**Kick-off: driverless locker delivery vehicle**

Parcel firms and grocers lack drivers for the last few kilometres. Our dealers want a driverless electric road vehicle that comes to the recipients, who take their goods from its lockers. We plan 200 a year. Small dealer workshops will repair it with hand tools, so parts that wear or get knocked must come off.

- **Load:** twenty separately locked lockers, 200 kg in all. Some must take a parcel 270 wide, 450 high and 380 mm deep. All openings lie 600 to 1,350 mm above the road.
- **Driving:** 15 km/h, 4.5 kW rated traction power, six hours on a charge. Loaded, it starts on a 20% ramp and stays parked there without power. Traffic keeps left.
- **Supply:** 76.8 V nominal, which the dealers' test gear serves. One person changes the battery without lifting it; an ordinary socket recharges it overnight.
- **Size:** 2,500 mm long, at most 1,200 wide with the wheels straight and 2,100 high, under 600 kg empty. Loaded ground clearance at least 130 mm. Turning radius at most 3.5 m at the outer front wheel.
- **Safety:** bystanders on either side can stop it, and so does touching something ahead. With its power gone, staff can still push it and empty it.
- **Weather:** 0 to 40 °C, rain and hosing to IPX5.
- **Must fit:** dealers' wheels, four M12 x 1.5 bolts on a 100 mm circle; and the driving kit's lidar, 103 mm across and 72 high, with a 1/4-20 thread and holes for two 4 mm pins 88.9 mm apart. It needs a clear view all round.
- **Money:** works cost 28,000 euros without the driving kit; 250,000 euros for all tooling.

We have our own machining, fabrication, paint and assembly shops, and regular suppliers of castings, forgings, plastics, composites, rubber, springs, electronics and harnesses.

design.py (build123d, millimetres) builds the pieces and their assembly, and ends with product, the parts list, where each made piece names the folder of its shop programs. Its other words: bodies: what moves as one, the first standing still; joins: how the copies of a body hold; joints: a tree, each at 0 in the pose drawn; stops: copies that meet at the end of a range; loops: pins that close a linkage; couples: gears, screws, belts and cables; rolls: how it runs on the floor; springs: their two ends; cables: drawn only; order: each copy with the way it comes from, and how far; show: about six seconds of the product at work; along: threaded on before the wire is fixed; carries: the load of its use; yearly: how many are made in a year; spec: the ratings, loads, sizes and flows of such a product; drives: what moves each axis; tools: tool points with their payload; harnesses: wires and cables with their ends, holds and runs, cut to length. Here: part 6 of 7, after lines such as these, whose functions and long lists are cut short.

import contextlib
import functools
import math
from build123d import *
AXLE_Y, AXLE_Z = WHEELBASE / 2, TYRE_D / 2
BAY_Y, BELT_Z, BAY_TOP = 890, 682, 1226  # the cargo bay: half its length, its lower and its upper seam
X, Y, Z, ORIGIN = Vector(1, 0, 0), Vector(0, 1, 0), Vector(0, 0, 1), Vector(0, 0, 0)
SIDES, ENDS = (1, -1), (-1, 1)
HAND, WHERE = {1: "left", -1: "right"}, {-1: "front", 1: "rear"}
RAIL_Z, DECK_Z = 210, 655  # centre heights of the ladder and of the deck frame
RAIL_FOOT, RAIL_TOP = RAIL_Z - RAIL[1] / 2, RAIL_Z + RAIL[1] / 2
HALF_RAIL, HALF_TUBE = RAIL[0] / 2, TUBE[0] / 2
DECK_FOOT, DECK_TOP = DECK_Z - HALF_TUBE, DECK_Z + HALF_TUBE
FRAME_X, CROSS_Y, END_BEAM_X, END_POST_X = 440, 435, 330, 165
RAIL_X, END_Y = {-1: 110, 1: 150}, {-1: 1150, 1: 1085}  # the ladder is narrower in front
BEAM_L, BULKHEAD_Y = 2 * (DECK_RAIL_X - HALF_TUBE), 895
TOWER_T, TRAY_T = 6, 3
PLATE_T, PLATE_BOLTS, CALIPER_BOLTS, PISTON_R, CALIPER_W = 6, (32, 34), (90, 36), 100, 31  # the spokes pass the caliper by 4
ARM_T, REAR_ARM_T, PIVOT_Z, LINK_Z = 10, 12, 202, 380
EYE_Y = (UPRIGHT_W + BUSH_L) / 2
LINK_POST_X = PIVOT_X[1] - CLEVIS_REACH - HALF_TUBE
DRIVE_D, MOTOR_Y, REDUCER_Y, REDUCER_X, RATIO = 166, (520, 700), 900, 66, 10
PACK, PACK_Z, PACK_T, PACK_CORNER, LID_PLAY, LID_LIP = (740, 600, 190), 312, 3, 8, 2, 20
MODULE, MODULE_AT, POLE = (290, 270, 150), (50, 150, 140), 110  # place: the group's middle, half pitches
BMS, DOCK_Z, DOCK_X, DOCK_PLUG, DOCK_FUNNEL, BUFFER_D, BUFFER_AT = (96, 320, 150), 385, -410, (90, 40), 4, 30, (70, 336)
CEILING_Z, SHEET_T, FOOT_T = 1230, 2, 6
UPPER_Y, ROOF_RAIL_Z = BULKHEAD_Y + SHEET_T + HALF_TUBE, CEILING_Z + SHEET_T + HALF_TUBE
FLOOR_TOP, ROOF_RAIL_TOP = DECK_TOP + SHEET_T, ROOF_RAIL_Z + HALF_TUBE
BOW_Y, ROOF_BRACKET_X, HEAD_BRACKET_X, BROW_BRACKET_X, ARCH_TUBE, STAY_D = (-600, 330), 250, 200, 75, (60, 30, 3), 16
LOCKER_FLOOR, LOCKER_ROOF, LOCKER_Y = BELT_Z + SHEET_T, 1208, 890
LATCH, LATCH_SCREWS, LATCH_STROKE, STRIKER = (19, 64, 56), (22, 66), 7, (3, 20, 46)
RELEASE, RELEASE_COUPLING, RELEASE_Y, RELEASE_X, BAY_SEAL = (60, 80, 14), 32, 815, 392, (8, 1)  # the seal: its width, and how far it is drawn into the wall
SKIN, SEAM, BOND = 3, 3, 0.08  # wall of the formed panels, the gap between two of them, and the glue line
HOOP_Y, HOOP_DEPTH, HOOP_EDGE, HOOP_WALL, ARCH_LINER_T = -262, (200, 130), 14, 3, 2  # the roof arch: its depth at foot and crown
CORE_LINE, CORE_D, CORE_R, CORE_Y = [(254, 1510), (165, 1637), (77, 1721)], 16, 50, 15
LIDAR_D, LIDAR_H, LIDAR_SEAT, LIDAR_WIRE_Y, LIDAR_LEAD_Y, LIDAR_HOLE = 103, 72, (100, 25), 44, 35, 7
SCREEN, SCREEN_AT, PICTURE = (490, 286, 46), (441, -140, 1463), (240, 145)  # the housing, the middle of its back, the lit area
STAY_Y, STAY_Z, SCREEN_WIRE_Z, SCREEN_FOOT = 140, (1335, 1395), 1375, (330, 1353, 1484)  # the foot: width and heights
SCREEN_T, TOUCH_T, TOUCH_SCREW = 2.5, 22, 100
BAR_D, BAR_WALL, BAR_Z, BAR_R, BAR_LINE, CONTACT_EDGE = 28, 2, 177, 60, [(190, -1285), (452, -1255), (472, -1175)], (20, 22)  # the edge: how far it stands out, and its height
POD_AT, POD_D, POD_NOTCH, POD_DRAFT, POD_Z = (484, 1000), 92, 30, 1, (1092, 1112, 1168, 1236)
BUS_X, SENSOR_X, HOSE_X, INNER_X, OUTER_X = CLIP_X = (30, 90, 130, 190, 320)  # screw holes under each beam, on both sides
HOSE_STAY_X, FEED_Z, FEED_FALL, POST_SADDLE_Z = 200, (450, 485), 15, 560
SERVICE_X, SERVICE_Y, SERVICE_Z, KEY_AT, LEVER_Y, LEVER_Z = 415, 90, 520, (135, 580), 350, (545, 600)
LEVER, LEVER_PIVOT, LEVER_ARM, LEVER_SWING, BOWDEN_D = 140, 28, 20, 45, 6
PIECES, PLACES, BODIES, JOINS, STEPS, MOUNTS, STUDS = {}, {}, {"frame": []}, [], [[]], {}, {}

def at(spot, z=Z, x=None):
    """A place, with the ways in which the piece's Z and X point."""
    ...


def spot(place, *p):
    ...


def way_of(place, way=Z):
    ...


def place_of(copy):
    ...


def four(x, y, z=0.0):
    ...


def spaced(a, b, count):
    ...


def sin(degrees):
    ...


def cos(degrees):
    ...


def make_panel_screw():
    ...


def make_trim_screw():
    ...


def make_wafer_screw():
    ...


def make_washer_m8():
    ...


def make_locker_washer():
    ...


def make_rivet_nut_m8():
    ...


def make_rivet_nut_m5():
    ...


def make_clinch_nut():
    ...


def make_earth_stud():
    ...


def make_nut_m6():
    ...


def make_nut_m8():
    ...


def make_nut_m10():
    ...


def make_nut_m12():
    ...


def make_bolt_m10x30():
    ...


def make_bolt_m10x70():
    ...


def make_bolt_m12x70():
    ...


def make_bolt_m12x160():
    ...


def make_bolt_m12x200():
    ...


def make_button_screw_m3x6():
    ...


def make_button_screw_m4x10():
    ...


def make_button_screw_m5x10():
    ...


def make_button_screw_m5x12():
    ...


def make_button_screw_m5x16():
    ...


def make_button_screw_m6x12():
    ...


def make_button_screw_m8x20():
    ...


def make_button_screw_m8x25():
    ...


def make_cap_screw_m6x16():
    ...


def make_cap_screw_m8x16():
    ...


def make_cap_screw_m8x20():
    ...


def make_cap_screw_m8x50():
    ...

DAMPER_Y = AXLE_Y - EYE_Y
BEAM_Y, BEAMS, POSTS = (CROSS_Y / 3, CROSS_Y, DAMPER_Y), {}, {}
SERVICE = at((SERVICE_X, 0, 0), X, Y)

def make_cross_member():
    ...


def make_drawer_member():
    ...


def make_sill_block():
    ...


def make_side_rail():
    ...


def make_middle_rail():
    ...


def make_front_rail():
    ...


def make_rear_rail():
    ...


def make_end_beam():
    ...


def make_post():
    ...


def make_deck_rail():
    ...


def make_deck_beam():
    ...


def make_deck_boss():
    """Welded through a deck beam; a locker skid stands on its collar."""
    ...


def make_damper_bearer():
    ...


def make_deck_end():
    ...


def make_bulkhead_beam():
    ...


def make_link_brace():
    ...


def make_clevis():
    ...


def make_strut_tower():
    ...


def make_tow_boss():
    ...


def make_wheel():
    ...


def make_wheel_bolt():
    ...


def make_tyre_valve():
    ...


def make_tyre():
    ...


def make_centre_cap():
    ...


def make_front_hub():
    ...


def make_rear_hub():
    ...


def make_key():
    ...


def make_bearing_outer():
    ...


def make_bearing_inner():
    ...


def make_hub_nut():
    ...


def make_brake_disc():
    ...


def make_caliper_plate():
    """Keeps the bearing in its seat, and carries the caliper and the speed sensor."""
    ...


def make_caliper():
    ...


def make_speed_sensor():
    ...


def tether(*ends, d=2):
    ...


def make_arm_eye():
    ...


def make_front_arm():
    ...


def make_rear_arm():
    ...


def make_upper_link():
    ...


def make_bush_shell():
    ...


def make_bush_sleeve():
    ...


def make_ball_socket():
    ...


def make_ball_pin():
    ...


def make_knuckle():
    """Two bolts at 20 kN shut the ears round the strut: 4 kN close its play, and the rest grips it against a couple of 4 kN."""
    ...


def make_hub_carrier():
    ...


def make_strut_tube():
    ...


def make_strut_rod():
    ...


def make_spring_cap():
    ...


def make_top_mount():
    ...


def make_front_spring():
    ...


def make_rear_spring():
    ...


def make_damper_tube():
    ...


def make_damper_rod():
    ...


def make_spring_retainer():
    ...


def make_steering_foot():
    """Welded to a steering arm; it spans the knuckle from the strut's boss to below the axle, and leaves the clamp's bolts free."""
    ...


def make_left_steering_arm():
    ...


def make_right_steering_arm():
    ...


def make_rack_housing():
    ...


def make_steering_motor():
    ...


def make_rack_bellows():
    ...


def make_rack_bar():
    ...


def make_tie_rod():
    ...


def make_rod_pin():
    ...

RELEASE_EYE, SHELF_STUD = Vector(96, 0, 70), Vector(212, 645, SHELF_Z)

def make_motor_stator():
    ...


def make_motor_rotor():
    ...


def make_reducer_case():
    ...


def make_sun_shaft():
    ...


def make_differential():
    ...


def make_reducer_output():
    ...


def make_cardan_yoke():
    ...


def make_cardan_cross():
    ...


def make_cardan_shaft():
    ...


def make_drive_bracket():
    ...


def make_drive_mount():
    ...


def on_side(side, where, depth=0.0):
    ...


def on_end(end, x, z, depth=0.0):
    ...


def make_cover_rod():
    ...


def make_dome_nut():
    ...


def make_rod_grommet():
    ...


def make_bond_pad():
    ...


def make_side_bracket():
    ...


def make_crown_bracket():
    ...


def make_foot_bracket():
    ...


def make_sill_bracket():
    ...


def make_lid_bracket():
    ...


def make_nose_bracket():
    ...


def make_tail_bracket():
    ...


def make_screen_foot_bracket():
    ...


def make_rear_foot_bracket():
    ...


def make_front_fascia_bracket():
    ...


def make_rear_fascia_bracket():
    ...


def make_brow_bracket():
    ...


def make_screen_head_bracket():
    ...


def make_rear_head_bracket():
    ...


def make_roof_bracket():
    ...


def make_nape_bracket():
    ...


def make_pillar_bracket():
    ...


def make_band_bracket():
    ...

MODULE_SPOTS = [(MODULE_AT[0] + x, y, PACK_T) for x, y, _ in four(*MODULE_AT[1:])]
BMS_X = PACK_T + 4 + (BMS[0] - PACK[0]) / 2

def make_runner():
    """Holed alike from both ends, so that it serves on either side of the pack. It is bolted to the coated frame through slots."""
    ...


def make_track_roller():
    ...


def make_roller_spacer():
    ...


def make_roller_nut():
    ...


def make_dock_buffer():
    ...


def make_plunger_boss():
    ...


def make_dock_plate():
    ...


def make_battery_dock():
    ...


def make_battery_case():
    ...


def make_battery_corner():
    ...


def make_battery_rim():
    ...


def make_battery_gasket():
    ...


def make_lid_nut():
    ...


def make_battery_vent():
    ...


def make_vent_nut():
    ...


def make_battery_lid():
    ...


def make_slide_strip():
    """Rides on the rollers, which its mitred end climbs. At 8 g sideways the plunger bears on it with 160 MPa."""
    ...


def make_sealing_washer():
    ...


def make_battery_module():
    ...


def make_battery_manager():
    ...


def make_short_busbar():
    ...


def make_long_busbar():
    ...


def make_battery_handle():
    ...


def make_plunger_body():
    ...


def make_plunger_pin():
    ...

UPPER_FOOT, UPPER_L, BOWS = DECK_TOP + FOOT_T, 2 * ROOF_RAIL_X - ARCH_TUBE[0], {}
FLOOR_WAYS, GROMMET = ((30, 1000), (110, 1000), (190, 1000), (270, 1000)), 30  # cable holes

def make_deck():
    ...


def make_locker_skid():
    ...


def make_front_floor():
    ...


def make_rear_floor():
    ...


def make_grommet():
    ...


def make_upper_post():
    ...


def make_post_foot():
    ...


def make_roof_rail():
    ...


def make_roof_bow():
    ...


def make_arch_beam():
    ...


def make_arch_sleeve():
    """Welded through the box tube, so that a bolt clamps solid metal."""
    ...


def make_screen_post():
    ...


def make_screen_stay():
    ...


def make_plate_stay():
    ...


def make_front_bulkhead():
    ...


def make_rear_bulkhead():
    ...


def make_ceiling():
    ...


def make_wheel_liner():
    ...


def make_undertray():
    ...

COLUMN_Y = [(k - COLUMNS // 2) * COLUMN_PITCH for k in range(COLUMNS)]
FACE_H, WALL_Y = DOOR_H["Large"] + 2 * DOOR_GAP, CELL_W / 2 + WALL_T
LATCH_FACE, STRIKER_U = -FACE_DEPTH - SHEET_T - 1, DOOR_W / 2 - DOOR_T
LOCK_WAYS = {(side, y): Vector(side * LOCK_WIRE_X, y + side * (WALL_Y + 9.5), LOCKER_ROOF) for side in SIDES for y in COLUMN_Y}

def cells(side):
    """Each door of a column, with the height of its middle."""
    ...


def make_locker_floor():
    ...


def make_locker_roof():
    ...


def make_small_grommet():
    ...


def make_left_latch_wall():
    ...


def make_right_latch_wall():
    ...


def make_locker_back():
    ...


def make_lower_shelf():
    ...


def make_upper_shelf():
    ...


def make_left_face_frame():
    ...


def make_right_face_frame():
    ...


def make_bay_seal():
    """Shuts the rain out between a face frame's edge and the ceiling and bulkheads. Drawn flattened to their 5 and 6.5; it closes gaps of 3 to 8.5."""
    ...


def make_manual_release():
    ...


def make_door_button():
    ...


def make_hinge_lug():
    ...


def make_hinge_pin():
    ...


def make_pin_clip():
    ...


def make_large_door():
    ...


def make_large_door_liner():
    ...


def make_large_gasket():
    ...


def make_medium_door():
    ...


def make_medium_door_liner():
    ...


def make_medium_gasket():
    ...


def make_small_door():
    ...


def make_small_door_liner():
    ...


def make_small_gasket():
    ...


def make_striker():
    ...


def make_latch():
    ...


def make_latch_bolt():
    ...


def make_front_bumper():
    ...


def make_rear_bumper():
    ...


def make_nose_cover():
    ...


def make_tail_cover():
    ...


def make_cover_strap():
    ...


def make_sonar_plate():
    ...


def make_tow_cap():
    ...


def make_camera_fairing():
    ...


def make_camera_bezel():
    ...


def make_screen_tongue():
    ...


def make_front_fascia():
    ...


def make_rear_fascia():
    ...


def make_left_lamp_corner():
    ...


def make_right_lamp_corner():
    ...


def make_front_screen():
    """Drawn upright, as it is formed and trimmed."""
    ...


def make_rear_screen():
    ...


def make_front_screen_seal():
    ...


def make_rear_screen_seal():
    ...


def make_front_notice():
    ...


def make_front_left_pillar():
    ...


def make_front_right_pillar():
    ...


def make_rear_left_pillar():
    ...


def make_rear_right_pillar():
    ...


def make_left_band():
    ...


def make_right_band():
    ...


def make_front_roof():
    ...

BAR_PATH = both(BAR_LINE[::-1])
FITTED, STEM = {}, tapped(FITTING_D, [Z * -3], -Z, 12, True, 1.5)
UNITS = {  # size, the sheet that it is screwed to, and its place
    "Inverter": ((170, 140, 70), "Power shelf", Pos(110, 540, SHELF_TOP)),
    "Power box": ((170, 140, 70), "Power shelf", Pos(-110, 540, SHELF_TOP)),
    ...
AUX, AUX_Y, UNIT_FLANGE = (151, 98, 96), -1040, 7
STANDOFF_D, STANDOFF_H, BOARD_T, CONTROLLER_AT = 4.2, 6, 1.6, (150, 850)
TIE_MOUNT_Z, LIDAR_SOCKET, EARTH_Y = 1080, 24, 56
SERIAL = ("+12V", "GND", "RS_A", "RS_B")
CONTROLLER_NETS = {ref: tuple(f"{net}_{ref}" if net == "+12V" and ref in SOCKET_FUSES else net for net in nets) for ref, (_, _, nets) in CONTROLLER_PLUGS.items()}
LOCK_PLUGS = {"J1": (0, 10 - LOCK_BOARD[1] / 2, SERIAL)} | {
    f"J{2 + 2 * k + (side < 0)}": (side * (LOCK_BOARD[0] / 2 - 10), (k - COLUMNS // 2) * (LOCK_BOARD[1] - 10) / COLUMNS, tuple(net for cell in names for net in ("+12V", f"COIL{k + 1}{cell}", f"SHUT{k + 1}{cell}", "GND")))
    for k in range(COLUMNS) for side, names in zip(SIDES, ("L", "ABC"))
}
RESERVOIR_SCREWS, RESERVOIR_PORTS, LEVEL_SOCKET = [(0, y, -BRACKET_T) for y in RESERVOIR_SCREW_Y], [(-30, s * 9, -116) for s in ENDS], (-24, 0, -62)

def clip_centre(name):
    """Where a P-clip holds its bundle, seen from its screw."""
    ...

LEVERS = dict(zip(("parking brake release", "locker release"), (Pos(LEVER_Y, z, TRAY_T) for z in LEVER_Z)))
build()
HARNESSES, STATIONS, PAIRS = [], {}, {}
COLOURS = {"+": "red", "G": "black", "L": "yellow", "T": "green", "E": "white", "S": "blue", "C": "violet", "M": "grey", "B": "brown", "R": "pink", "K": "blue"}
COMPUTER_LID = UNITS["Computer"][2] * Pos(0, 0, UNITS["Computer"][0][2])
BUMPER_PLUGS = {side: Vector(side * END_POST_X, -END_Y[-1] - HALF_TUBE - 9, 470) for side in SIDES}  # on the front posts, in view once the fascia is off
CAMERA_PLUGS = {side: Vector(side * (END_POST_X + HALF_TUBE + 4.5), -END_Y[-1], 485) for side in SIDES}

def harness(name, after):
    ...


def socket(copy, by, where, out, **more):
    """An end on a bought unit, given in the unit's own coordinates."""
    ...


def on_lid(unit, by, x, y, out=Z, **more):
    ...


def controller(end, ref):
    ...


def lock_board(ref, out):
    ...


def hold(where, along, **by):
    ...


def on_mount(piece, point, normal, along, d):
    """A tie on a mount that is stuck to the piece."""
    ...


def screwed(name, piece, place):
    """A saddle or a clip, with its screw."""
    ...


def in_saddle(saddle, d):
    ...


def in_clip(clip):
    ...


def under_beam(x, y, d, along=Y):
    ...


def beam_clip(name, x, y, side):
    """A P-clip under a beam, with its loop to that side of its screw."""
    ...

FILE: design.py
def clipped(name, x, side, first, last, **more):
    """A run from nose to tail, in a P-clip under each beam of the deck."""
    clips = {y: in_clip(beam_clip(name, x, y, side)) for y in sorted(BEAMS) if first <= y <= last}
    run(*clips.values(), slack=2, **more)
    return clips


def inline(key, piece, by, where, out, **more):
    """One half of a plug pair that is tied to a piece. The halves of one key mate."""
    name = socket(piece, by, spot(place_of(piece).inverse(), where), way_of(place_of(piece).inverse(), out), row=list(X), **more)
    halves = PAIRS.setdefault(key, {})
    halves[f"{HARNESSES[-1]['name']}.{name}"] = HARNESSES[-1]["ends"][name]
    for half, other in zip(halves.values(), reversed(halves)):
        half["mates"] = other
    return name


def earth(name, after, unit, points, sheet, out, size):
    """A unit's earth lead, to the stud of a sheet."""
    harness(name, after)
    place = place_of(STUDS[sheet])
    a, b = socket(*unit), socket(STUDS[sheet], "ring M6", Z * TRAY_T, way_of(place.inverse(), out), row=list(way_of(place)))
    run(a, *points, b)
    HARNESSES[-1]["wires"].append(["PE", f"{a}.1", f"{b}.1", f"{size} green-yellow"])


def over_bow(x, y, d, along=Y):
    return on_mount(BOWS[y], (x, y, ROOF_RAIL_TOP), Z, along, d)


def on_bulkhead(end, x, d):
    return on_mount(f"{WHERE[end].title()} bulkhead-1", (x, end * (BULKHEAD_Y + SHEET_T), TIE_MOUNT_Z), Y * end, Z, d)


def trunk(x, d, first=-BULKHEAD_Y, last=BULKHEAD_Y, **more):
    """A run from nose to tail, tied under each beam of the deck."""
    ties = {y: under_beam(x, y, d) for y in sorted(BEAMS) if first <= y <= last}
    run(*ties.values(), slack=2, **more)
    return ties


def run(*stops, slack=0, taut=False, **more):
    """Ends and holds in turn, with points between them. Each free length is that of a smooth curve, or of a taut line, through these."""
    via, points, last = [stops[0]], [], stops[0]
    for stop in stops[1:]:
        if not isinstance(stop, str):
            points.append(Vector(stop))
            continue
        line = [STATIONS[last][0], *points, STATIONS[stop][0]]
        leaving = lambda name, toward: STATIONS[name][1] * (1 if name in HARNESSES[-1]["ends"] else math.copysign(1, STATIONS[name][1].dot(toward - STATIONS[name][0])))
        curve = Wire.make_polygon(line, close=False) if taut else Edge.make_spline(line, tangents=[leaving(last, line[1]), -leaving(stop, line[-2])])
        via += [math.ceil(curve.length + slack + 1), *map(list, points), stop]
        points, last = [], stop
    HARNESSES[-1]["runs"].append({"via": via, **more})


def wires(a, b, nets, size, amps, first=(1, 1)):
    for k, net in enumerate(nets):
        colour = "orange" if net.startswith(("HV", "PH")) else COLOURS[net[0]]
        HARNESSES[-1]["wires"].append([net, f"{a}.{first[0] + k}", f"{b}.{first[1] + k}", f"{size} {colour}", amps])


def share(plug, nets, units, amps, size="AWG22"):
    """A socket's pins go in equal groups to several units."""
    count = len(nets) // len(units)
    for k, unit in enumerate(units):
        wires(plug, unit, nets[k * count:(k + 1) * count], size, amps, (k * count + 1, 1))


def cable(kind, d, a, b, nets=(), amps=0.1, first=(1, 1)):
    cores = [[net, str(first[0] + k), str(first[1] + k), "green-yellow" if net == "PE" else colour, amps] for k, (net, colour) in enumerate(zip(nets, ("brown", "blue", "white", "green", "yellow", "grey", "pink", "red")))]
    HARNESSES[-1]["cables"].append({"kind": kind, "d": d, "from": a, "to": b, **({"cores": cores} if cores else {})})


def through_floor(end, k):
    """Down through one of the four grommets under a controller."""
    x, y = FLOOR_WAYS[::-end][k]
    return [(x, end * y, DECK_TOP + z) for z in (16, -14)]


def corner_copy(name, side, end):
    return next(copy for copy in BODIES[f"{WHERE[end]} {HAND[side]} {'knuckle' if end < 0 else 'carrier'}"] if copy.startswith(name + "-"))


def wire_power():
    last, hood = "Status display-1", dict(amps=100, row=list(X))
    harness("Cell taps", "Long busbar-1")
    for k, (x, y, _) in enumerate(four(1, 1)):
        module = socket(f"Battery module-{k + 1}", "lead", (0, 30, MODULE[2]), Z * sin(20) + Y * cos(20))
        lane = y * (45 - 15 * x)
        manager = socket("Battery manager-1", "lead", (0, lane, BMS[2]), Z * sin(20) + X * cos(20))
        run(module, (MODULE_SPOTS[k][0] - 60, lane, STATIONS[module][0].Z + 10), manager)
        cable("9x0.25 cable", 6, module, manager)
    harness("Battery", last)
    dock, box = socket("Battery dock-1", "lead", (16, 20, DOCK_Z - RAIL_TOP + 28), Z, row=list(Y)), on_lid("Power box", "heavy-duty 2", -45, -40, **hood)
    run(dock, (DOCK_X + 16, 24, 520), in_clip(beam_clip("Battery clip", -OUTER_X, BEAM_Y[0], -1)), (-295, 260, 622), in_clip(beam_clip("Battery clip", -INNER_X, CROSS_Y, 1)), box, cover="orange sleeve")
    wires(dock, box, ("HV+", "HV-"), "25 mm2", 60)
    harness("Inverter", last)
    box, inverter = on_lid("Power box", "heavy-duty 2", 40, 5, **hood, keyed="coding pins"), on_lid("Inverter", "heavy-duty 2", -40, 5, **hood)
    run(box, (0, 545, 590), inverter, cover="orange sleeve")
    wires(box, inverter, ("HVS+", "HV-"), "25 mm2", 60)
    harness("Motor", last)
    inverter, motor = on_lid("Inverter", "heavy-duty 3", 58, 28, amps=100, row=list(Y)), socket("Motor stator-1", "lead", (104, 60, 20), X, row=list(Y))
    run(inverter, (218, 570, 578), (272, 576, 500), (262, 580, 360), (190, 580, 300), motor, cover="orange sleeve")
    wires(inverter, motor, ("PH_U", "PH_V", "PH_W"), "25 mm2", 60)
    harness("Resolver", last)
    inverter, motor = socket("Inverter-1", "M12 8", (85, 35, 40), X), socket("Motor stator-1", "lead", (104, 115, 25), X)
    run(inverter, (300, 600, 400), (270, 630, 325), motor)
    cable("6x0.25 screened cable", 6.1, inverter, motor, ("EXC+", "EXC-", "SIN+", "SIN-", "COS+", "COS-"))
    harness("Parking brake", last)
    inverter, motor = socket("Inverter-1", "M12 4", (85, 56, 52), X), socket("Motor stator-1", "lead", (104, 138, 25), X)
    run(inverter, (305, 630, 410), (270, 660, 325), motor)
    cable("4x0.5 cable", 5.7, inverter, motor, ("PARK+", "PARK-", "LIFT1", "LIFT2"), 4)
    for unit, x, y, amps in (("Converter", -40, -15, 16), ("Charger", 50, -15, 14)):
        harness(unit, last)
        a, b = on_lid("Power box", "Deutsch DTP 2", x, 54, keyed="colour"), on_lid(unit, "Deutsch DTP 2", -40, y)
        run(a, (STATIONS[a][0] + STATIONS[b][0]) / 2 + Z * 45, b, cover="orange sleeve")
        wires(a, b, ("HV+", "HV-"), "AWG12", amps)
    harness("Mains", last)
    inlet, charger = socket("Charge inlet-1", "lead", Z * -24, -Z), on_lid("Charger", "Deutsch 3", 50, -15)
    run(inlet, (345, 530, 550), (250, 665, 570), charger)
    cable("3x1.5 cable", 7.1, inlet, charger, ("L", "N", "PE"), 12)
    earth("Earth", last, ("Charge inlet-1", "lead", (0, 12, -24), -Z), [(392, 490, 535), (405, 525, 556)], "Inlet plate-1", Y, "1.5 mm2")
    earth("Motor earth", last, ("Motor stator-1", "lead", (90, 125, 40), Z), [(115, 645, 362), (160, 645, 384)], "Power shelf-1", -X, "16 mm2 flex")
    earth("Dock earth", last, ("Battery dock-1", "lead", (16, -30, DOCK_Z - RAIL_TOP - 28), -Z), [(DOCK_X + 14, -20, 300)], "Dock plate-1", -Y, "16 mm2 flex")
    earth("Case earth", "Battery manager-1", ("Battery manager-1", "lead", (-20, -BMS[1] / 2, 135), -Y), [(BMS_X - 30, -220, PACK_Z + 128)], "Battery case-1", Z, "16 mm2 flex")
    harness("Low voltage", last)
    ties, converter, box = clipped("Trunk clip", -BUS_X, -1, -DAMPER_Y, DAMPER_Y, cover="sleeve"), on_lid("Converter", "lead", 55, 50, row=list(X)), on_lid("Fuse box", "heavy-duty 2", -31, 30, **hood)
    run(ties[DAMPER_Y], (-52, 800, 590), converter, cover="sleeve")
    run(ties[-DAMPER_Y], box, cover="sleeve")
    wires(converter, box, ("+12V", "GND"), "35 mm2", 80)
    harness("Auxiliary battery", last)
    battery, box = socket("Auxiliary battery-1", "screw", (-42, -30, AUX[2]), Z, row=list(X), pitch=24), on_lid("Fuse box", "lead", -42, -35, row=list(X))
    run(battery, (-42, -1000, 430), box, cover="sleeve")
    wires(battery, box, ("+12V", "GND"), "35 mm2", 76)
    harness("Steering supply", "@right steering arm")
    motor, box = socket("Steering motor-1", "lead", (52, 0, 85), X, row=list(Y)), on_lid("Fuse box", "M40 2", 42, 28)
    run(motor, (-95, -780, 485), (-10, -800, 515), (38, -858, 455), box, cover="sleeve")
    wires(box, motor, ("+12V", "GND"), "16 mm2", 33)
    for k, (port, z) in enumerate(zip(RESERVOIR_PORTS, FEED_Z)):
        harness(f"Brake fluid {k + 1}", last)
        reservoir, master = socket("Brake reservoir-1", "fitting", port, -X), on_lid("Brake unit", "fitting", 14 - 28 * k, 25)
        run(reservoir, in_clip(screwed("Feed clip", "Hose stay-1", at((HOSE_STAY_X, HALF_TUBE - CROSS_Y, z), Y, X * cos(FEED_FALL) + Z * sin(FEED_FALL)))), master)
        cable("EPDM hose 10x6", 10, reservoir, master)


def wire_bus():
    harness("Bus", "Message display-2")
    ties, plugs = {-BULKHEAD_Y: under_beam(BUS_X, -BULKHEAD_Y, 12)} | trunk(BUS_X, 12, -DAMPER_Y, cover="tape"), {}
    drop = hold((BUS_X, -(BULKHEAD_Y + DAMPER_Y) / 2, 550), Z)
    run(ties[-BULKHEAD_Y], drop, ties[-DAMPER_Y], slack=2, cover="tape")
    for end in ENDS:
        way = through_floor(end, 0)
        fork = hold(Vector(way[0]) + Z * 50, Z)
        run(fork, *way, ((way[0][0] + BUS_X) / 2, end * 965, 612), ties[end * BULKHEAD_Y], cover="tape")
        for ref in ("J1", "J2", "J3")[:2 + (end > 0)]:
            plugs[end, ref] = controller(end, ref)
            run(plugs[end, ref], fork)
        if end < 0:
            computer = socket("Computer-1", "Deutsch 6", (120, 50, 80), Z)
            relay = on_lid("Safety relay", "Deutsch 6", -25, 15)
            run(computer, (-20, -995, 815), fork)
            run(relay, (230, -1055, 815), (70, -1015, 810), fork, cover="tape")
    box, steering, brake = on_lid("Fuse box", "Deutsch 12", 44, -35, row=list(X)), socket("Steering motor-1", "Deutsch 6", (52, 0, 45), X), on_lid("Brake unit", "Deutsch 8", 50, 20)
    inverter, power, dock = on_lid("Inverter", "Deutsch 8", -50, -45), on_lid("Power box", "Deutsch 3", 60, -45), socket("Battery dock-1", "lead", (16, -30, DOCK_Z - RAIL_TOP + 28), Z)
    supply = on_lid("Fuse box", "Deutsch DTP 2", 0, -35), on_lid("Brake unit", "Deutsch DTP 2", -50, 20)
    key, converter = socket("Key switch-1", "lead", Z * -40, -Z), on_lid("Converter", "Deutsch 2", 30, -20)
    level, inlet = socket("Brake reservoir-1", "M8 3", LEVEL_SOCKET, -X), socket("Charge inlet-1", "lead", (0, -12, -24), -Z)
    run(drop, box, cover="tape")
    run(drop, supply[0], cover="tape")
    run(ties[-CROSS_Y], supply[1], cover="tape")
    run(ties[-CROSS_Y], (80, 40 - CROSS_Y, 610), (200, 20 - CROSS_Y, 612), under_beam(OUTER_X, -CROSS_Y, 4), (290, -370, 600), level, cover="tape")
    run(ties[BEAM_Y[0]], (80, BEAM_Y[0] - 40, 610), under_beam(INNER_X, BEAM_Y[0], 4, X), key, cover="tape")
    run(ties[CROSS_Y], (80, CROSS_Y - 40, 610), (250, CROSS_Y - 35, 595), under_beam(OUTER_X, CROSS_Y, 4), (350, 480, 520), inlet, cover="tape")
    run(ties[DAMPER_Y], converter, cover="tape")
    run(drop, steering)
    run(ties[-CROSS_Y], brake, cover="tape")
    run(ties[-BEAM_Y[0]], (-20, -85, 605), (-170, -115, 610), under_beam(-320, -BEAM_Y[0], 6, X), (DOCK_X + 8, -105, 570), dock, cover="tape")
    run(ties[CROSS_Y], inverter)
    run(ties[CROSS_Y], power)
    for k, (unit, size, amps) in enumerate(((plugs[-1, "J1"], "AWG16", 7.5), (plugs[1, "J1"], "AWG16", 4), (computer, "AWG14", 9), (relay, "AWG16", 5.2))):
        wires(box, unit, ("+12V", "GND"), size, amps, (2 * k + 1, 5 if unit == computer else 1))
    wires(*supply, ("+12V", "GND"), "AWG10", 17)
    wires(level, brake, ("LEVEL1", "LEVEL2"), "AWG22", 0.01, (1, 5))
    chain = [plugs[-1, "J2"], computer, steering, brake, dock, inverter, plugs[1, "J2"]]
    for k, (a, b) in enumerate(zip(chain, chain[1:])):
        cable("2x0.34 twisted pair cable", 3.4, a, b, ("CANH", "CANL"), first=(3 if k else 1, 1))
    for net, a, b, pins in (("STOP", relay, power, (3, 3)), ("RUN", relay, brake, (4, 7)), ("RUN", brake, inlet, (8, 1)), ("READY", inlet, inverter, (2, 5)), ("LATE", relay, steering, (5, 5))):
        wires(a, b, [net], "AWG22", 0.6, pins)
    for net, a, pins in (("LATE2", relay, (6, 7)), ("GND", box, (12, 6))):
        wires(a, inverter, [net], "AWG20", 4, pins)
    for net, a, b, pins in (("BAT", box, key, (9, 1)), ("KEY", key, box, (2, 10)), ("KEY", key, converter, (3, 1)), ("KEY", key, dock, (4, 5)), ("GND", box, dock, (11, 6))):
        wires(a, b, [net], "AWG22", 0.4, pins)
    wires(plugs[1, "J3"], power, ("STOP", "COIL"), "AWG22", 0.3)


def wire_corners():
    for end in ENDS:
        harness(f"{WHERE[end].title()} wheels", "Message display-2")
        way, speed = through_floor(end, 1), controller(end, "J4")
        fork, tie = hold(Vector(way[0]) + Z * 50, Z), under_beam(SENSOR_X, end * BULKHEAD_Y, 10)
        run(speed, fork, *way, ((way[0][0] + SENSOR_X) / 2, end * 965, 618), tie, cover="tape")
        for k, side in enumerate(SIDES):
            sensor = socket(corner_copy("Speed sensor", side, end), "lead", Z * -16, -Z)
            if end < 0:
                strut = in_saddle(corner_copy("Tie saddle", side, end), 4)
                run(tie, (50 + side * 60, -835, 580), (side * 170, -835, 470), (side * 260, -832, 415), strut, slack=20)
                run(strut, (side * 380, -845, 405), (side * 375, -885, 345), (side * 355, -880, 295), sensor)
            else:
                link = hold((side * 260, AXLE_Y + EYE_Y, LINK_Z + ARM_T / 2 + 2.5), X, tie=f"Upper link-{k + 1}")
                run(tie, (50 + side * 70, 835, 590), (side * 200, 850, 500), (side * 228, 878, 420), link, slack=10)
                run(link, (side * 320, 865, 385), (side * 345, 790, 345), (side * 360, 752, 295), sensor, slack=10)
            cable("3x0.25 robot cable", 3.8, speed, sensor, CONTROLLER_NETS["J4"][3 * k:3 * k + 3], first=(3 * k + 1, 1))
        plug, ties = controller(end, "J12"), trunk(SENSOR_X, 7, *sorted((end * DAMPER_Y, end * CROSS_Y)), cover="tape")
        sonars = [socket(FITTED["sonar", side, end], "M8 3", Z * -16, -Z, keyed="colour") for side in SIDES]
        run(plug, fork, cover="tape")
        run(tie, ties[end * DAMPER_Y], cover="tape")
        for side, sonar in zip(SIDES, sonars):
            run(ties[end * CROSS_Y], (SENSOR_X + side * 45, end * (CROSS_Y - 35), 618), (side * 330, end * 490, 605), sonar, slack=50, cover="tape")
        share(plug, CONTROLLER_NETS["J12"], sonars, 0.05)
        if end < 0:
            plug, markers = controller(end, "J5"), [socket(FITTED["marker", side], "M8 3", Z * -16, -Z, keyed="colour") for side in SIDES]
            run(plug, fork)
            for side, marker in zip(SIDES, markers):
                run(ties[-CROSS_Y], (SENSOR_X + side * 50, -395, 620), marker, slack=50)
            share(plug, CONTROLLER_NETS["J5"], markers, 0.05)
        for k, side in enumerate(SIDES):
            harness(f"{WHERE[end].title()} {HAND[side]} brake", "Message display-2")
            master, caliper = on_lid("Brake unit", "fitting", side * (40 - 16 * end), -32), corner_copy("Caliper", side, end)
            if end < 0:
                port, strut = socket(caliper, "fitting", (PISTON_R, side * 20, -14), Y * side), in_clip(corner_copy("Hose clip", side, end))
                run(master, (side * 100, -620, 450), (side * 190, -750, 450), strut, slack=20)
                run(strut, (side * 390, -765, 400), port)
            else:
                port, ties = socket(caliper, "fitting", (PISTON_R, 0, -24), -Z), clipped("Hose clip", side * HOSE_X, -side, -CROSS_Y, BULKHEAD_Y)
                post = hold((side * LINK_POST_X, AXLE_Y + EYE_Y + HALF_TUBE + 3.5, 470), Z, tie=POSTS["link"][k])
                run(master, ties[-CROSS_Y])
                run(ties[BULKHEAD_Y], (side * 135, 960, 600), post)
                run(post, (side * 175, 935, 360), (side * 270, 935, 290), port, slack=10)
            cable("braided PTFE brake hose 6x3", 6, master, port)


def wire_ends():
    for end in ENDS:
        name, number = WHERE[end].title(), ENDS.index(end) + 1
        harness(f"{name} lamps", "Message display-2")
        way, y = through_floor(end, 2), end * (END_Y[end] - HALF_TUBE - 6)
        fork, plugs = hold(Vector(way[0]) + Z * 50, Z), {ref: controller(end, ref) for ref in ("J6", "J7", "J9", "J8")[:3 + (end < 0)]}
        high = {side: in_saddle(screwed("Tie saddle", POSTS[end, side], at((side * END_POST_X, y + end * 6, POST_SADDLE_Z), Y * -end, Z)), 10) for side in SIDES}
        low = {side: hold((side * END_POST_X, y, 480), Z, tie=POSTS[end, side]) for side in SIDES}
        for plug in plugs.values():
            run(plug, fork)
        run(fork, *way, high[1], cover="tape")
        run(high[1], (110, y - end * 12, 525), (-100, y - end * 12, 600), high[-1], cover="tape")
        lamps, sonars = [], [socket(copy, "M8 3", Z * -16, -Z, keyed="length") for copy in FITTED["sonar", end] if end > 0]
        for k, side in enumerate(SIDES):
            lamps.append(turn := socket(f"{'Headlamp' if end < 0 else 'Tail lamp'}-{k + 1}", f"Deutsch {3 + end}", Z * -8, -Z))
            run(high[side], (side * 210, y - end * 30, 605), lamps[k], cover="tape")
            run(high[side], low[side], cover="tape")
            for unit in sonars[k::2]:
                run(low[side], (side * (180 if abs(STATIONS[unit][0].X) > 1 else 140), y - end * 8, 430), (side * (230 if abs(STATIONS[unit][0].X) > 1 else 90), y - end * 4, 380), unit, slack=50)
            if end < 0:
                turn = inline(("bumper", side), POSTS[end, side], "Deutsch 8", BUMPER_PLUGS[side], -Z)
                run(low[side], (side * 150, y, 400), (side * 135, y - 25, 360), hold(BUMPER_PLUGS[side] + (0, 5, -60), Z, tie=POSTS[end, side]), turn, cover="tape")
                for n in range(2):
                    first = 3 * (k + 2 * n)
                    wires(plugs["J9"], turn, CONTROLLER_NETS["J9"][first:first + 3], "AWG22", 0.05, (first + 1, 3 * n + 3))
            wires(plugs["J7"], turn, CONTROLLER_NETS["J7"][2 * k:2 * k + 2], "AWG22", 0.25, (2 * k + 1, 2 + end))
        share(plugs["J6"], CONTROLLER_NETS["J6"], lamps, 1.5 if end < 0 else 0.3)
        if sonars:
            share(plugs["J9"], CONTROLLER_NETS["J9"], sonars, 0.05)
        if end < 0:
            line = socket("Status display-1", "JST XH 4", ORIGIN, -Z)
            run(high[1], (120, y + 35, 605), line, cover="tape")
            share(plugs["J8"], CONTROLLER_NETS["J8"], [line], 0.25)
        harness(f"{name} display", "Message display-2")
        plug, display = controller(end, "J10"), socket(f"Message display-{number}", "JST XH 4", (-end * CONTROLLER_AT[0] - 100, -50, 0), -Z)
        run(plug, display, slack=15)
        cable("4x0.34 twisted pair cable", 4.6, plug, display, CONTROLLER_NETS["J10"], 2)
    harness("Stop lamp", "Message display-2")
    plug, lamp = controller(1, "J13"), socket("Stop lamp-1", "lead", Z * -14, -Z)
    run(plug, mount := on_bulkhead(1, CONTROLLER_AT[0], 5))
    run(mount, (80, 970, 1260), lamp, slack=50)
    share(plug, CONTROLLER_NETS["J13"], [lamp], 0.25)
    harness("Fan", "Message display-2")
    plug, blower = on_lid("Computer", "Micro-Fit 2", 118, -5), socket("Fan-1", "lead", (-UNITS["Fan"][0][0] / 2, 0, 25), -X)
    run(plug, (-15, -1050, 785), (35, -1070, 715), blower)
    wires(plug, blower, ("+12V", "GND"), "AWG22", 0.35)


def wire_safety():
    harness("Stop loop", "Message display-2")
    x, relay = CONTROLLER_AT[0], on_lid("Safety relay", "Deutsch 4", 25, 15)
    bows, chain = {y: over_bow(x, y, 5) for y in sorted(BOWS)}, [relay]
    run(relay, (262, -1020, 870), (190, -925, 990), on_bulkhead(-1, x, 5), (x, -UPPER_Y - 32, ROOF_RAIL_Z), *bows.values(), cover="tape")
    for end in ENDS:
        for side in SIDES:
            chain.append(switch := socket(FITTED["stop", side, end], "screw", Z * -26, -Z))
            run(bows[end * UPPER_Y], (x + side * 50, end * UPPER_Y + 40, ROOF_RAIL_TOP + 10), (side * 350, STATIONS[switch][0].Y, ROOF_RAIL_TOP + 10), switch, slack=50, cover="tape")
    for k, (a, b) in enumerate(zip(chain, chain[1:] + chain)):
        wires(a, b, (f"LOOP{k + 1}", f"TWIN{k + 1}"), "AWG22", 0.05, (1 if a == relay else 3, 3 if b == relay else 1))
    harness("Contact edge", "@contact bar")
    tip, x = Vector(*BAR_PATH[0], 0), END_POST_X + HALF_TUBE + 2.5
    out = (tip - Vector(*BAR_PATH[1])).normalized()
    relay, edge = on_lid("Safety relay", "Deutsch 2", 25, -18), socket("Contact edge-1", "lead", tip + out.cross(Z) * (BAR_D / 2 + 10), out)
    post, beam = hold((x, -END_Y[-1], 300), Z, tie=POSTS[-1, 1]), hold((END_BEAM_X - 8, HALF_RAIL + 2.5 - END_Y[-1], RAIL_Z), X, tie="End beam-1")
    run(relay, (345, -1065, 795), (295, -1010, 750), *through_floor(-1, 3), (215, -1090, 480), post, taut=True, slack=30)
    run(post, (235, -1118, 235), beam, (420, -1135, BAR_Z), (482, -1145, BAR_Z), edge)
    cable("2x0.34 cable", 3.6, relay, edge, ("EDGE+", "EDGE-"), 0.01)


def wire_roof():
    camera = lambda *key: socket(FITTED[key if key[1:] else key[0]], "SMA", Z * -24, -Z)
    harness("Roof data", "Message display-2")
    mount, bow, fork = on_bulkhead(-1, -CONTROLLER_AT[0], 16), over_bow(-120, -UPPER_Y, 16), hold(spot(COMPUTER_LID, 0, 60, 145), Z)
    run(fork, mount, (-130, -UPPER_Y - 62, ROOF_RAIL_Z - 25), bow, cover="braid")
    ties = {side: {y: over_bow(side * 310, y, 8) for y in (BOW_Y[0], HOOP_Y, BOW_Y[1], UPPER_Y)} for side in SIDES}
    cameras = [camera("brow camera"), camera("fascia camera", 1)]
    run(bow, (-90, -850, 1310), (-20, -930, 1345), cameras[0], slack=30)
    run(ties[-1][UPPER_Y], (-290, 965, 1200), (-120, 1010, 780), (0, 1105, 695), cameras[1])
    for side in SIDES:
        run(bow, *ties[side].values(), cover="braid")
        for end, y in zip(ENDS, BOW_Y):
            cameras.append(camera("camera", side, end))
            start = [ties[side][y]] if end > 0 else [bow, (side * 60 - 120, -845, ROOF_RAIL_TOP + 30)]
            run(*start, (side * 352, STATIONS[cameras[-1]][0].Y - 12, ROOF_RAIL_TOP + 9), cameras[-1], slack=45)
    core = [Vector(x, HOOP_Y + CORE_Y + CORE_D / 2 + 3, z) for x, z in CORE_LINE]
    leg = [hold((a + b) / 2, (b - a).normalized(), tie="Arch core-2", after="@arch core") for a, b in zip(core, core[1:])]
    nodes = [
        socket("Lidar-1", "M8 8", (0, LIDAR_LEAD_Y, LIDAR_SOCKET), -Z, after="Lidar screw-1"),
        socket("Touch panel-1", "M8 8", (0, SCREEN_WIRE_Z - SCREEN_AT[2], SCREEN[2] - TOUCH_T), -Z),
        socket("Corner lidar-1", "M8 8", (-27, 0, (POD_Z[2] - POD_Z[1]) / 2), -X), socket("Router-1", "RJ45", (50, -50, 22), -Y),
    ]
    run(ties[1][HOOP_Y], (290, HOOP_Y + 60, 1310), (CORE_LINE[0][0], HOOP_Y + LIDAR_WIRE_Y, 1440), (CORE_LINE[0][0], HOOP_Y + LIDAR_WIRE_Y, 1485), *leg, (70, HOOP_Y + 32, 1714), (28, HOOP_Y + 36, 1719), nodes[0])
    run(ties[1][HOOP_Y], nodes[1], slack=45)
    run(ties[1][UPPER_Y], (340, 985, 1200), nodes[2], slack=40)
    run(bow, nodes[3])
    for units, by, kind, d, y in ((cameras, "SMA", "coax", 2.8, 55), (nodes, "RJ45", "Cat6", 5, 15)):
        for unit, x in zip(units, spaced(-75, 75, len(units))):
            plug = on_lid("Computer", by, x, y, keyed="label")
            run(plug, fork)
            cable(kind, d, plug, unit)
    for k, (side, points) in enumerate((
        (1, [(20, -1075, 810), (230, -1030, 760), *through_floor(-1, 3), (255, -1030, 600), (195, -1130, 570)]),
        (-1, [(20, -1060, 830), (240, -1020, 780), *through_floor(-1, 3), (210, -1025, 610), (-120, -1060, 610), (-195, -1125, 575)]),
        (0, [(-70, -1130, 795), (0, -1180, 690)]),
    )):
        harness(f"Nose camera {k + 1}", "Message display-2")
        plug = on_lid("Computer", "SMA", 115 - 25 * k, -50, keyed="label")
        last = eye = inline(("camera", side), POSTS[-1, side], "SMA", CAMERA_PLUGS[side], Z) if side else camera("fascia camera", -1)
        if side:
            run(last := hold(CAMERA_PLUGS[side] + (-2 * side, 0, 42), Z, tie=POSTS[-1, side]), eye, slack=-1)
        run(plug, *points, last, slack=30)
        cable("coax", 2.8, plug, eye)
    for k, side in enumerate(SIDES):
        harness(f"{HAND[side].title()} speaker", "Side notice-1")
        plug, speaker = on_lid("Computer", "Micro-Fit 2x2", side * 50 - 50, -40, keyed="label"), socket(f"Speaker-{k + 1}", "lead", Z * -28, -Z)
        run(plug, speaker)
        cable("4x0.25 cable", 4.2, plug, speaker, ("+12V", "GND", "AUDIO+", "AUDIO-"), 0.4)
    harness("Aerials", "Message display-2")
    ties = {y: over_bow(-60, y, 6) for y in (BOW_Y[0], HOOP_Y, BOW_Y[1])}
    run(*ties.values())
    for k, (copy, tie) in enumerate(zip(("Satellite aerial-1", "Fin aerial-1", "Satellite aerial-2"), ties.values())):
        plug, aerial = socket("Router-1", "SMA", (20 + 20 * k, 50, 24), Y, keyed="label"), socket(copy, "SMA", Z * -16, -Z)
        run(plug, ties[BOW_Y[0]])
        run(tie, aerial, slack=30)
        cable("coax", 2.8, plug, aerial)


def wire_bumper():
    """The front bumper is wired on the bench, and parts from the vehicle at two sealed plug pairs a side."""
    for k, side in enumerate(SIDES):
        wall = lambda place, d: on_mount("Front bumper-1", place.position, -way_of(place), way_of(place, X), d)
        pair = lambda kind, by, where, out: inline((kind, side), POSTS[-1, side], by, where, out, after="@front bumper")
        harness(f"{HAND[side].title()} bumper", "Camera fairing-2")
        plug, tie = pair("bumper", "Deutsch 8", BUMPER_PLUGS[side], Z), wall(on_end(-1, side * 285, 480, SKIN + 0.3), 6)
        lamp, sonars = socket(f"Fog lamp-{k + 1}", "lead", Z * -30, -Z), [socket(copy, "M8 3", Z * -16, -Z, keyed="length") for copy in FITTED["sonar", -1][k::2]]
        run(plug, tie, slack=20, cover="tape")
        for unit in (lamp, *sonars):
            run(tie, unit, slack=20)
        wires(plug, lamp, CONTROLLER_NETS["J7"][2 * k:2 * k + 2], "AWG22", 0.25)
        for n, sonar in enumerate(sonars):
            wires(plug, sonar, CONTROLLER_NETS["J9"][3 * (k + 2 * n):][:3], "AWG22", 0.05, (3 * n + 3, 1))
        harness(f"{HAND[side].title()} bumper camera", "Camera fairing-2")
        plug, eye = pair("camera", "SMA", CAMERA_PLUGS[side], -Z), socket(FITTED["wing camera", side], "SMA", Z * -24, -Z)
        run(plug, wall(on_side(side, (-1120, 530), SKIN + 0.7), 3), eye, slack=20)
        cable("coax", 2.8, plug, eye)


def wire_lockers():
    top = LOCKER_ROOF + SHEET_T
    for (side, y), way in LOCK_WAYS.items():
        k = COLUMN_Y.index(y)
        harness(f"Latches {HAND[side]} {k + 1}", "Lock board-1")
        ref = f"J{2 + 2 * k + (side < 0)}"
        plug, last, latches = lock_board(ref, X * side), hold((way.X - side * 60, way.Y, top + 3.5), X, by="tape", on="Locker roof-1"), []
        run(plug, STATIONS[plug][0] + X * (side * 30), STATIONS[last][0] - X * (side * 30), last, taut=True, cover="tape")
        points = [way + Vector(-side * 10, 0, 13), way - Z * 6]
        for level, (_, v) in reversed(list(enumerate(cells(side)))):
            latches.insert(0, socket(FITTED["latch", side, k, level], "lead", (LATCH[0] / 2, 0, LATCH_FACE - LATCH[2]), -Z))
            beside = (way.X, y + side * (WALL_Y + 3.5), BELT_Z + v + 20)
            if level:
                tape = hold(beside, Z, by="tape", on=f"{HAND[side].title()} latch wall-{k + 1}")
                run(last, *points, tape, taut=True, slack=6, cover="tape")
                run(tape, latches[0])
                last, points = tape, []
        run(last, *points, Vector(beside) + Z * 50, latches[0], taut=True, slack=10, cover="tape")
        HARNESSES[-1]["ends"][plug]["fitted_in_place"] = True
        share(plug, LOCK_PLUGS[ref][2], latches, 1, "AWG24")
    harness("Lockers", "Lock board-1")
    board, plug = lock_board("J1", -Y), controller(-1, "J11")
    HARNESSES[-1]["ends"][plug]["after"] = "@locker module"
    run(board, *[hold((0, y, top + 3), Y, by="tape", on="Locker roof-1") for y in (-260, -550, -840)], (10, -935, 1195), (100, -950, 980), plug)
    cable("4x0.34 twisted pair cable", 4.6, plug, board, ("+12V_J11>+12V", *SERIAL[1:]), 1.2)


def lay_release_cables():
    """From the service panel's levers to the parking brake, and to the lockers' splitter."""
    brake, lockers = ((spot(SERVICE * place, LEVER_ARM, 0, -20), -X) for place in LEVERS.values())
    clips = [(spot(place_of(beam_clip("Hose clip", INNER_X, y, 1)), clip_centre("Hose clip")), Y) for y in (CROSS_Y, DAMPER_Y, BULKHEAD_Y)]
    eye, (x, y), top = RELEASE_EYE + (0, MOTOR_Y[0], AXLE_Z), FLOOR_WAYS[0], LOCKER_ROOF + SHEET_T + RELEASE[2] / 2
    up = [((120, y + 25, 590), -X), ((x, y, DECK_TOP - 5), Z), ((x, y, DECK_TOP + 30), Z), ((0, y - 30, top - 70), Z), ((0, BULKHEAD_Y + 5, top), -Y), ((0, RELEASE_Y + RELEASE[1] / 2 + RELEASE_COUPLING, top), -Y)]
    for line in ([brake, ((290, LEVER_Y + 10, 460), -Z), ((190, LEVER_Y + 15, 360), -X), (eye - Y * 100, Y), (eye + Y, Y)], [lockers, *clips, *up]):
        tether(*[("frame", point, heading) for point, heading in line], d=BOWDEN_D)
    tether(("frame", eye + Y * 8, Y), ("frame", eye + Y * 20, Y))


wire_power()
wire_bus()
wire_corners()
wire_ends()
wire_safety()
wire_roof()
wire_bumper()
wire_lockers()
lay_release_cables()


def copies(name, piece):
    return [place * piece for place in PLACES[name]]


if __name__ == "__main__":
    assembly = Compound(children=[
        *copies("Panel screw", make_panel_screw()),  # Panel screw
        *copies("Trim screw", make_trim_screw()),  # Trim screw
        *copies("Wafer screw", make_wafer_screw()),  # Wafer screw
        *copies("Washer M8", make_washer_m8()),  # Washer M8
        *copies("Locker washer", make_locker_washer()),  # Locker washer
        *copies("Rivet nut M8", make_rivet_nut_m8()),  # Rivet nut M8
        *copies("Rivet nut M5", make_rivet_nut_m5()),  # Rivet nut M5
        *copies("Clinch nut", make_clinch_nut()),  # Clinch nut
        *copies("Earth stud", make_earth_stud()),  # Earth stud
        *copies("Nut M6", make_nut_m6()),  # Nut M6
        *copies("Nut M8", make_nut_m8()),  # Nut M8
        *copies("Nut M10", make_nut_m10()),  # Nut M10
        *copies("Nut M12", make_nut_m12()),  # Nut M12
        *copies("Bolt M10x30", make_bolt_m10x30()),  # Bolt M10x30
        *copies("Bolt M10x70", make_bolt_m10x70()),  # Bolt M10x70
        *copies("Bolt M12x70", make_bolt_m12x70()),  # Bolt M12x70
        *copies("Bolt M12x160", make_bolt_m12x160()),  # Bolt M12x160
        *copies("Bolt M12x200", make_bolt_m12x200()),  # Bolt M12x200
        *copies("Button screw M3x6", make_button_screw_m3x6()),  # Button screw M3x6
        *copies("Button screw M4x10", make_button_screw_m4x10()),  # Button screw M4x10
        *copies("Button screw M5x10", make_button_screw_m5x10()),  # Button screw M5x10
        *copies("Button screw M5x12", make_button_screw_m5x12()),  # Button screw M5x12
        *copies("Button screw M5x16", make_button_screw_m5x16()),  # Button screw M5x16
        *copies("Button screw M6x12", make_button_screw_m6x12()),  # Button screw M6x12
        *copies("Button screw M8x20", make_button_screw_m8x20()),  # Button screw M8x20
        *copies("Button screw M8x25", make_button_screw_m8x25()),  # Button screw M8x25
        *copies("Cap screw M6x16", make_cap_screw_m6x16()),  # Cap screw M6x16
        *copies("Cap screw M8x16", make_cap_screw_m8x16()),  # Cap screw M8x16
        *copies("Cap screw M8x20", make_cap_screw_m8x20()),  # Cap screw M8x20
        *copies("Cap screw M8x50", make_cap_screw_m8x50()),  # Cap screw M8x50
        *copies("Cross member", make_cross_member()),  # Cross member
        *copies("Drawer member", make_drawer_member()),  # Drawer member
        *copies("Sill block", make_sill_block()),  # Sill block
        *copies("Side rail", make_side_rail()),  # Side rail
        *copies("Middle rail", make_middle_rail()),  # Middle rail

        *copies("Front rail", make_front_rail()),  # Front rail
        *copies("Rear rail", make_rear_rail()),  # Rear rail
        *copies("End beam", make_end_beam()),  # End beam
        *copies("Post", make_post()),  # Post
        *copies("Deck rail", make_deck_rail()),  # Deck rail
        *copies("Deck beam", make_deck_beam()),  # Deck beam
        *copies("Deck boss", make_deck_boss()),  # Deck boss
        *copies("Damper bearer", make_damper_bearer()),  # Damper bearer
        *copies("Deck end", make_deck_end()),  # Deck end
        *copies("Bulkhead beam", make_bulkhead_beam()),  # Bulkhead beam
        *copies("Link brace", make_link_brace()),  # Link brace
        *copies("Clevis", make_clevis()),  # Clevis
        *copies("Strut tower", make_strut_tower()),  # Strut tower
        *copies("Tow boss", make_tow_boss()),  # Tow boss
        *copies("Wheel", make_wheel()),  # Wheel
        *copies("Wheel bolt", make_wheel_bolt()),  # Wheel bolt
        *copies("Tyre valve", make_tyre_valve()),  # Tyre valve
        *copies("Tyre", make_tyre()),  # Tyre
        *copies("Centre cap", make_centre_cap()),  # Centre cap
        *copies("Front hub", make_front_hub()),  # Front hub
        *copies("Rear hub", make_rear_hub()),  # Rear hub
        *copies("Key", make_key()),  # Key
        *copies("Bearing outer", make_bearing_outer()),  # Bearing outer
        *copies("Bearing inner", make_bearing_inner()),  # Bearing inner
        *copies("Hub nut", make_hub_nut()),  # Hub nut
        *copies("Brake disc", make_brake_disc()),  # Brake disc
        *copies("Caliper plate", make_caliper_plate()),  # Caliper plate
        *copies("Caliper", make_caliper()),  # Caliper
        *copies("Speed sensor", make_speed_sensor()),  # Speed sensor
        *copies("Arm eye", make_arm_eye()),  # Arm eye
        *copies("Front arm", make_front_arm()),  # Front arm
        *copies("Rear arm", make_rear_arm()),  # Rear arm
        *copies("Upper link", make_upper_link()),  # Upper link
        *copies("Bush shell", make_bush_shell()),  # Bush shell
        *copies("Bush sleeve", make_bush_sleeve()),  # Bush sleeve
        *copies("Ball socket", make_ball_socket()),  # Ball socket
        *copies("Ball pin", make_ball_pin()),  # Ball pin
        *copies("Knuckle", make_knuckle()),  # Knuckle
        *copies("Hub carrier", make_hub_carrier()),  # Hub carrier
        *copies("Strut tube", make_strut_tube()),  # Strut tube
        *copies("Strut rod", make_strut_rod()),  # Strut rod
        *copies("Spring cap", make_spring_cap()),  # Spring cap
        *copies("Top mount", make_top_mount()),  # Top mount
        *copies("Front spring", make_front_spring()),  # Front spring
        *copies("Rear spring", make_rear_spring()),  # Rear spring
        *copies("Damper tube", make_damper_tube()),  # Damper tube
        *copies("Damper rod", make_damper_rod()),  # Damper rod
        *copies("Spring retainer", make_spring_retainer()),  # Spring retainer
        *copies("Steering foot", make_steering_foot()),  # Steering foot
        *copies("Left steering arm", make_left_steering_arm()),  # Left steering arm
        *copies("Right steering arm", make_right_steering_arm()),  # Right steering arm
        *copies("Rack housing", make_rack_housing()),  # Rack housing
        *copies("Steering motor", make_steering_motor()),  # Steering motor
        *copies("Rack bellows", make_rack_bellows()),  # Rack bellows
        *copies("Rack bar", make_rack_bar()),  # Rack bar
        *copies("Tie rod", make_tie_rod()),  # Tie rod
        *copies("Rod pin", make_rod_pin()),  # Rod pin
        *copies("Motor stator", make_motor_stator()),  # Motor stator
        *copies("Motor rotor", make_motor_rotor()),  # Motor rotor
        *copies("Reducer case", make_reducer_case()),  # Reducer case
        *copies("Sun shaft", make_sun_shaft()),  # Sun shaft
        *copies("Differential", make_differential()),  # Differential
        *copies("Reducer output", make_reducer_output()),  # Reducer output
        *copies("Cardan yoke", make_cardan_yoke()),  # Cardan yoke
        *copies("Cardan cross", make_cardan_cross()),  # Cardan cross
        *copies("Cardan shaft", make_cardan_shaft()),  # Cardan shaft
        *copies("Drive bracket", make_drive_bracket()),  # Drive bracket
        *copies("Drive mount", make_drive_mount()),  # Drive mount
        *copies("Cover rod", make_cover_rod()),  # Cover rod
        *copies("Dome nut", make_dome_nut()),  # Dome nut
        *copies("Rod grommet", make_rod_grommet()),  # Rod grommet
        *copies("Bond pad", make_bond_pad()),  # Bond pad
        *copies("Side bracket", make_side_bracket()),  # Side bracket
        *copies("Crown bracket", make_crown_bracket()),  # Crown bracket
        *copies("Foot bracket", make_foot_bracket()),  # Foot bracket
        *copies("Sill bracket", make_sill_bracket()),  # Sill bracket
        *copies("Lid bracket", make_lid_bracket()),  # Lid bracket
        *copies("Nose bracket", make_nose_bracket()),  # Nose bracket
        *copies("Tail bracket", make_tail_bracket()),  # Tail bracket
        *copies("Screen foot bracket", make_screen_foot_bracket()),  # Screen foot bracket
        *copies("Rear foot bracket", make_rear_foot_bracket()),  # Rear foot bracket
        *copies("Front fascia bracket", make_front_fascia_bracket()),  # Front fascia bracket
        *copies("Rear fascia bracket", make_rear_fascia_bracket()),  # Rear fascia bracket
        *copies("Brow bracket", make_brow_bracket()),  # Brow bracket
        *copies("Screen head bracket", make_screen_head_bracket()),  # Screen head bracket
        *copies("Rear head bracket", make_rear_head_bracket()),  # Rear head bracket
        *copies("Roof bracket", make_roof_bracket()),  # Roof bracket
        *copies("Nape bracket", make_nape_bracket()),  # Nape bracket
        *copies("Pillar bracket", make_pillar_bracket()),  # Pillar bracket
        *copies("Band bracket", make_band_bracket()),  # Band bracket
        *copies("Runner", make_runner()),  # Runner
        *copies("Track roller", make_track_roller()),  # Track roller
        *copies("Roller spacer", make_roller_spacer()),  # Roller spacer
        *copies("Roller nut", make_roller_nut()),  # Roller nut
        *copies("Dock buffer", make_dock_buffer()),  # Dock buffer
        *copies("Plunger boss", make_plunger_boss()),  # Plunger boss
        *copies("Dock plate", make_dock_plate()),  # Dock plate
        *copies("Battery dock", make_battery_dock()),  # Battery dock
        *copies("Battery case", make_battery_case()),  # Battery case
        *copies("Battery corner", make_battery_corner()),  # Battery corner
        *copies("Battery rim", make_battery_rim()),  # Battery rim
        *copies("Battery gasket", make_battery_gasket()),  # Battery gasket
        *copies("Lid nut", make_lid_nut()),  # Lid nut
        *copies("Battery vent", make_battery_vent()),  # Battery vent
        *copies("Vent nut", make_vent_nut()),  # Vent nut
        *copies("Battery lid", make_battery_lid()),  # Battery lid
        *copies("Slide strip", make_slide_strip()),  # Slide strip
        *copies("Sealing washer", make_sealing_washer()),  # Sealing washer
        *copies("Battery module", make_battery_module()),  # Battery module
        *copies("Battery manager", make_battery_manager()),  # Battery manager
        *copies("Short busbar", make_short_busbar()),  # Short busbar
        *copies("Long busbar", make_long_busbar()),  # Long busbar
        *copies("Battery handle", make_battery_handle()),  # Battery handle
        *copies("Plunger body", make_plunger_body()),  # Plunger body
        *copies("Plunger pin", make_plunger_pin()),  # Plunger pin
        *copies("Deck", make_deck()),  # Deck
        *copies("Locker skid", make_locker_skid()),  # Locker skid
        *copies("Front floor", make_front_floor()),  # Front floor
        *copies("Rear floor", make_rear_floor()),  # Rear floor
        *copies("Grommet", make_grommet()),  # Grommet
        *copies("Upper post", make_upper_post()),  # Upper post
        *copies("Post foot", make_post_foot()),  # Post foot
        *copies("Roof rail", make_roof_rail()),  # Roof rail
        *copies("Roof bow", make_roof_bow()),  # Roof bow
        *copies("Arch beam", make_arch_beam()),  # Arch beam
        *copies("Arch sleeve", make_arch_sleeve()),  # Arch sleeve
        *copies("Screen post", make_screen_post()),  # Screen post
        *copies("Screen stay", make_screen_stay()),  # Screen stay
        *copies("Plate stay", make_plate_stay()),  # Plate stay
        *copies("Front bulkhead", make_front_bulkhead()),  # Front bulkhead
        *copies("Rear bulkhead", make_rear_bulkhead()),  # Rear bulkhead
        *copies("Ceiling", make_ceiling()),  # Ceiling
        *copies("Wheel liner", make_wheel_liner()),  # Wheel liner
        *copies("Undertray", make_undertray()),  # Undertray
        *copies("Locker floor", make_locker_floor()),  # Locker floor
        *copies("Locker roof", make_locker_roof()),  # Locker roof
        *copies("Small grommet", make_small_grommet()),  # Small grommet
        *copies("Left latch wall", make_left_latch_wall()),  # Left latch wall
        *copies("Right latch wall", make_right_latch_wall()),  # Right latch wall
        *copies("Locker back", make_locker_back()),  # Locker back
        *copies("Lower shelf", make_lower_shelf()),  # Lower shelf
        *copies("Upper shelf", make_upper_shelf()),  # Upper shelf
        *copies("Left face frame", make_left_face_frame()),  # Left face frame
        *copies("Right face frame", make_right_face_frame()),  # Right face frame
        *copies("Bay seal", make_bay_seal()),  # Bay seal
        *copies("Manual release", make_manual_release()),  # Manual release
        *copies("Door button", make_door_button()),  # Door button
        *copies("Hinge lug", make_hinge_lug()),  # Hinge lug
        *copies("Hinge pin", make_hinge_pin()),  # Hinge pin
        *copies("Pin clip", make_pin_clip()),  # Pin clip
        *copies("Large door", make_large_door()),  # Large door
        *copies("Large door liner", make_large_door_liner()),  # Large door liner
        *copies("Large gasket", make_large_gasket()),  # Large gasket
        *copies("Medium door", make_medium_door()),  # Medium door
        *copies("Medium door liner", make_medium_door_liner()),  # Medium door liner
        *copies("Medium gasket", make_medium_gasket()),  # Medium gasket
        *copies("Small door", make_small_door()),  # Small door
        *copies("Small door liner", make_small_door_liner()),  # Small door liner
        *copies("Small gasket", make_small_gasket()),  # Small gasket
        *copies("Striker", make_striker()),  # Striker
        *copies("Latch", make_latch()),  # Latch
        *copies("Latch bolt", make_latch_bolt()),  # Latch bolt
        *copies("Front bumper", make_front_bumper()),  # Front bumper
        *copies("Rear bumper", make_rear_bumper()),  # Rear bumper
        *copies("Nose cover", make_nose_cover()),  # Nose cover
        *copies("Tail cover", make_tail_cover()),  # Tail cover
        *copies("Cover strap", make_cover_strap()),  # Cover strap
        *copies("Sonar plate", make_sonar_plate()),  # Sonar plate
        *copies("Tow cap", make_tow_cap()),  # Tow cap
        *copies("Camera fairing", make_camera_fairing()),  # Camera fairing
        *copies("Camera bezel", make_camera_bezel()),  # Camera bezel
        *copies("Screen tongue", make_screen_tongue()),  # Screen tongue
        *copies("Front fascia", make_front_fascia()),  # Front fascia
        *copies("Rear fascia", make_rear_fascia()),  # Rear fascia
        *copies("Left lamp corner", make_left_lamp_corner()),  # Left lamp corner
        *copies("Right lamp corner", make_right_lamp_corner()),  # Right lamp corner
        *copies("Front screen", make_front_screen()),  # Front screen
        *copies("Rear screen", make_rear_screen()),  # Rear screen
        *copies("Front screen seal", make_front_screen_seal()),  # Front screen seal
        *copies("Rear screen seal", make_rear_screen_seal()),  # Rear screen seal
        *copies("Front notice", make_front_notice()),  # Front notice
        *copies("Front left pillar", make_front_left_pillar()),  # Front left pillar
        *copies("Front right pillar", make_front_right_pillar()),  # Front right pillar
        *copies("Rear left pillar", make_rear_left_pillar()),  # Rear left pillar
        *copies("Rear right pillar", make_rear_right_pillar()),  # Rear right pillar
        *copies("Left band", make_left_band()),  # Left band
        *copies("Right band", make_right_band()),  # Right band
        *copies("Front roof", make_front_roof()),  # Front roof
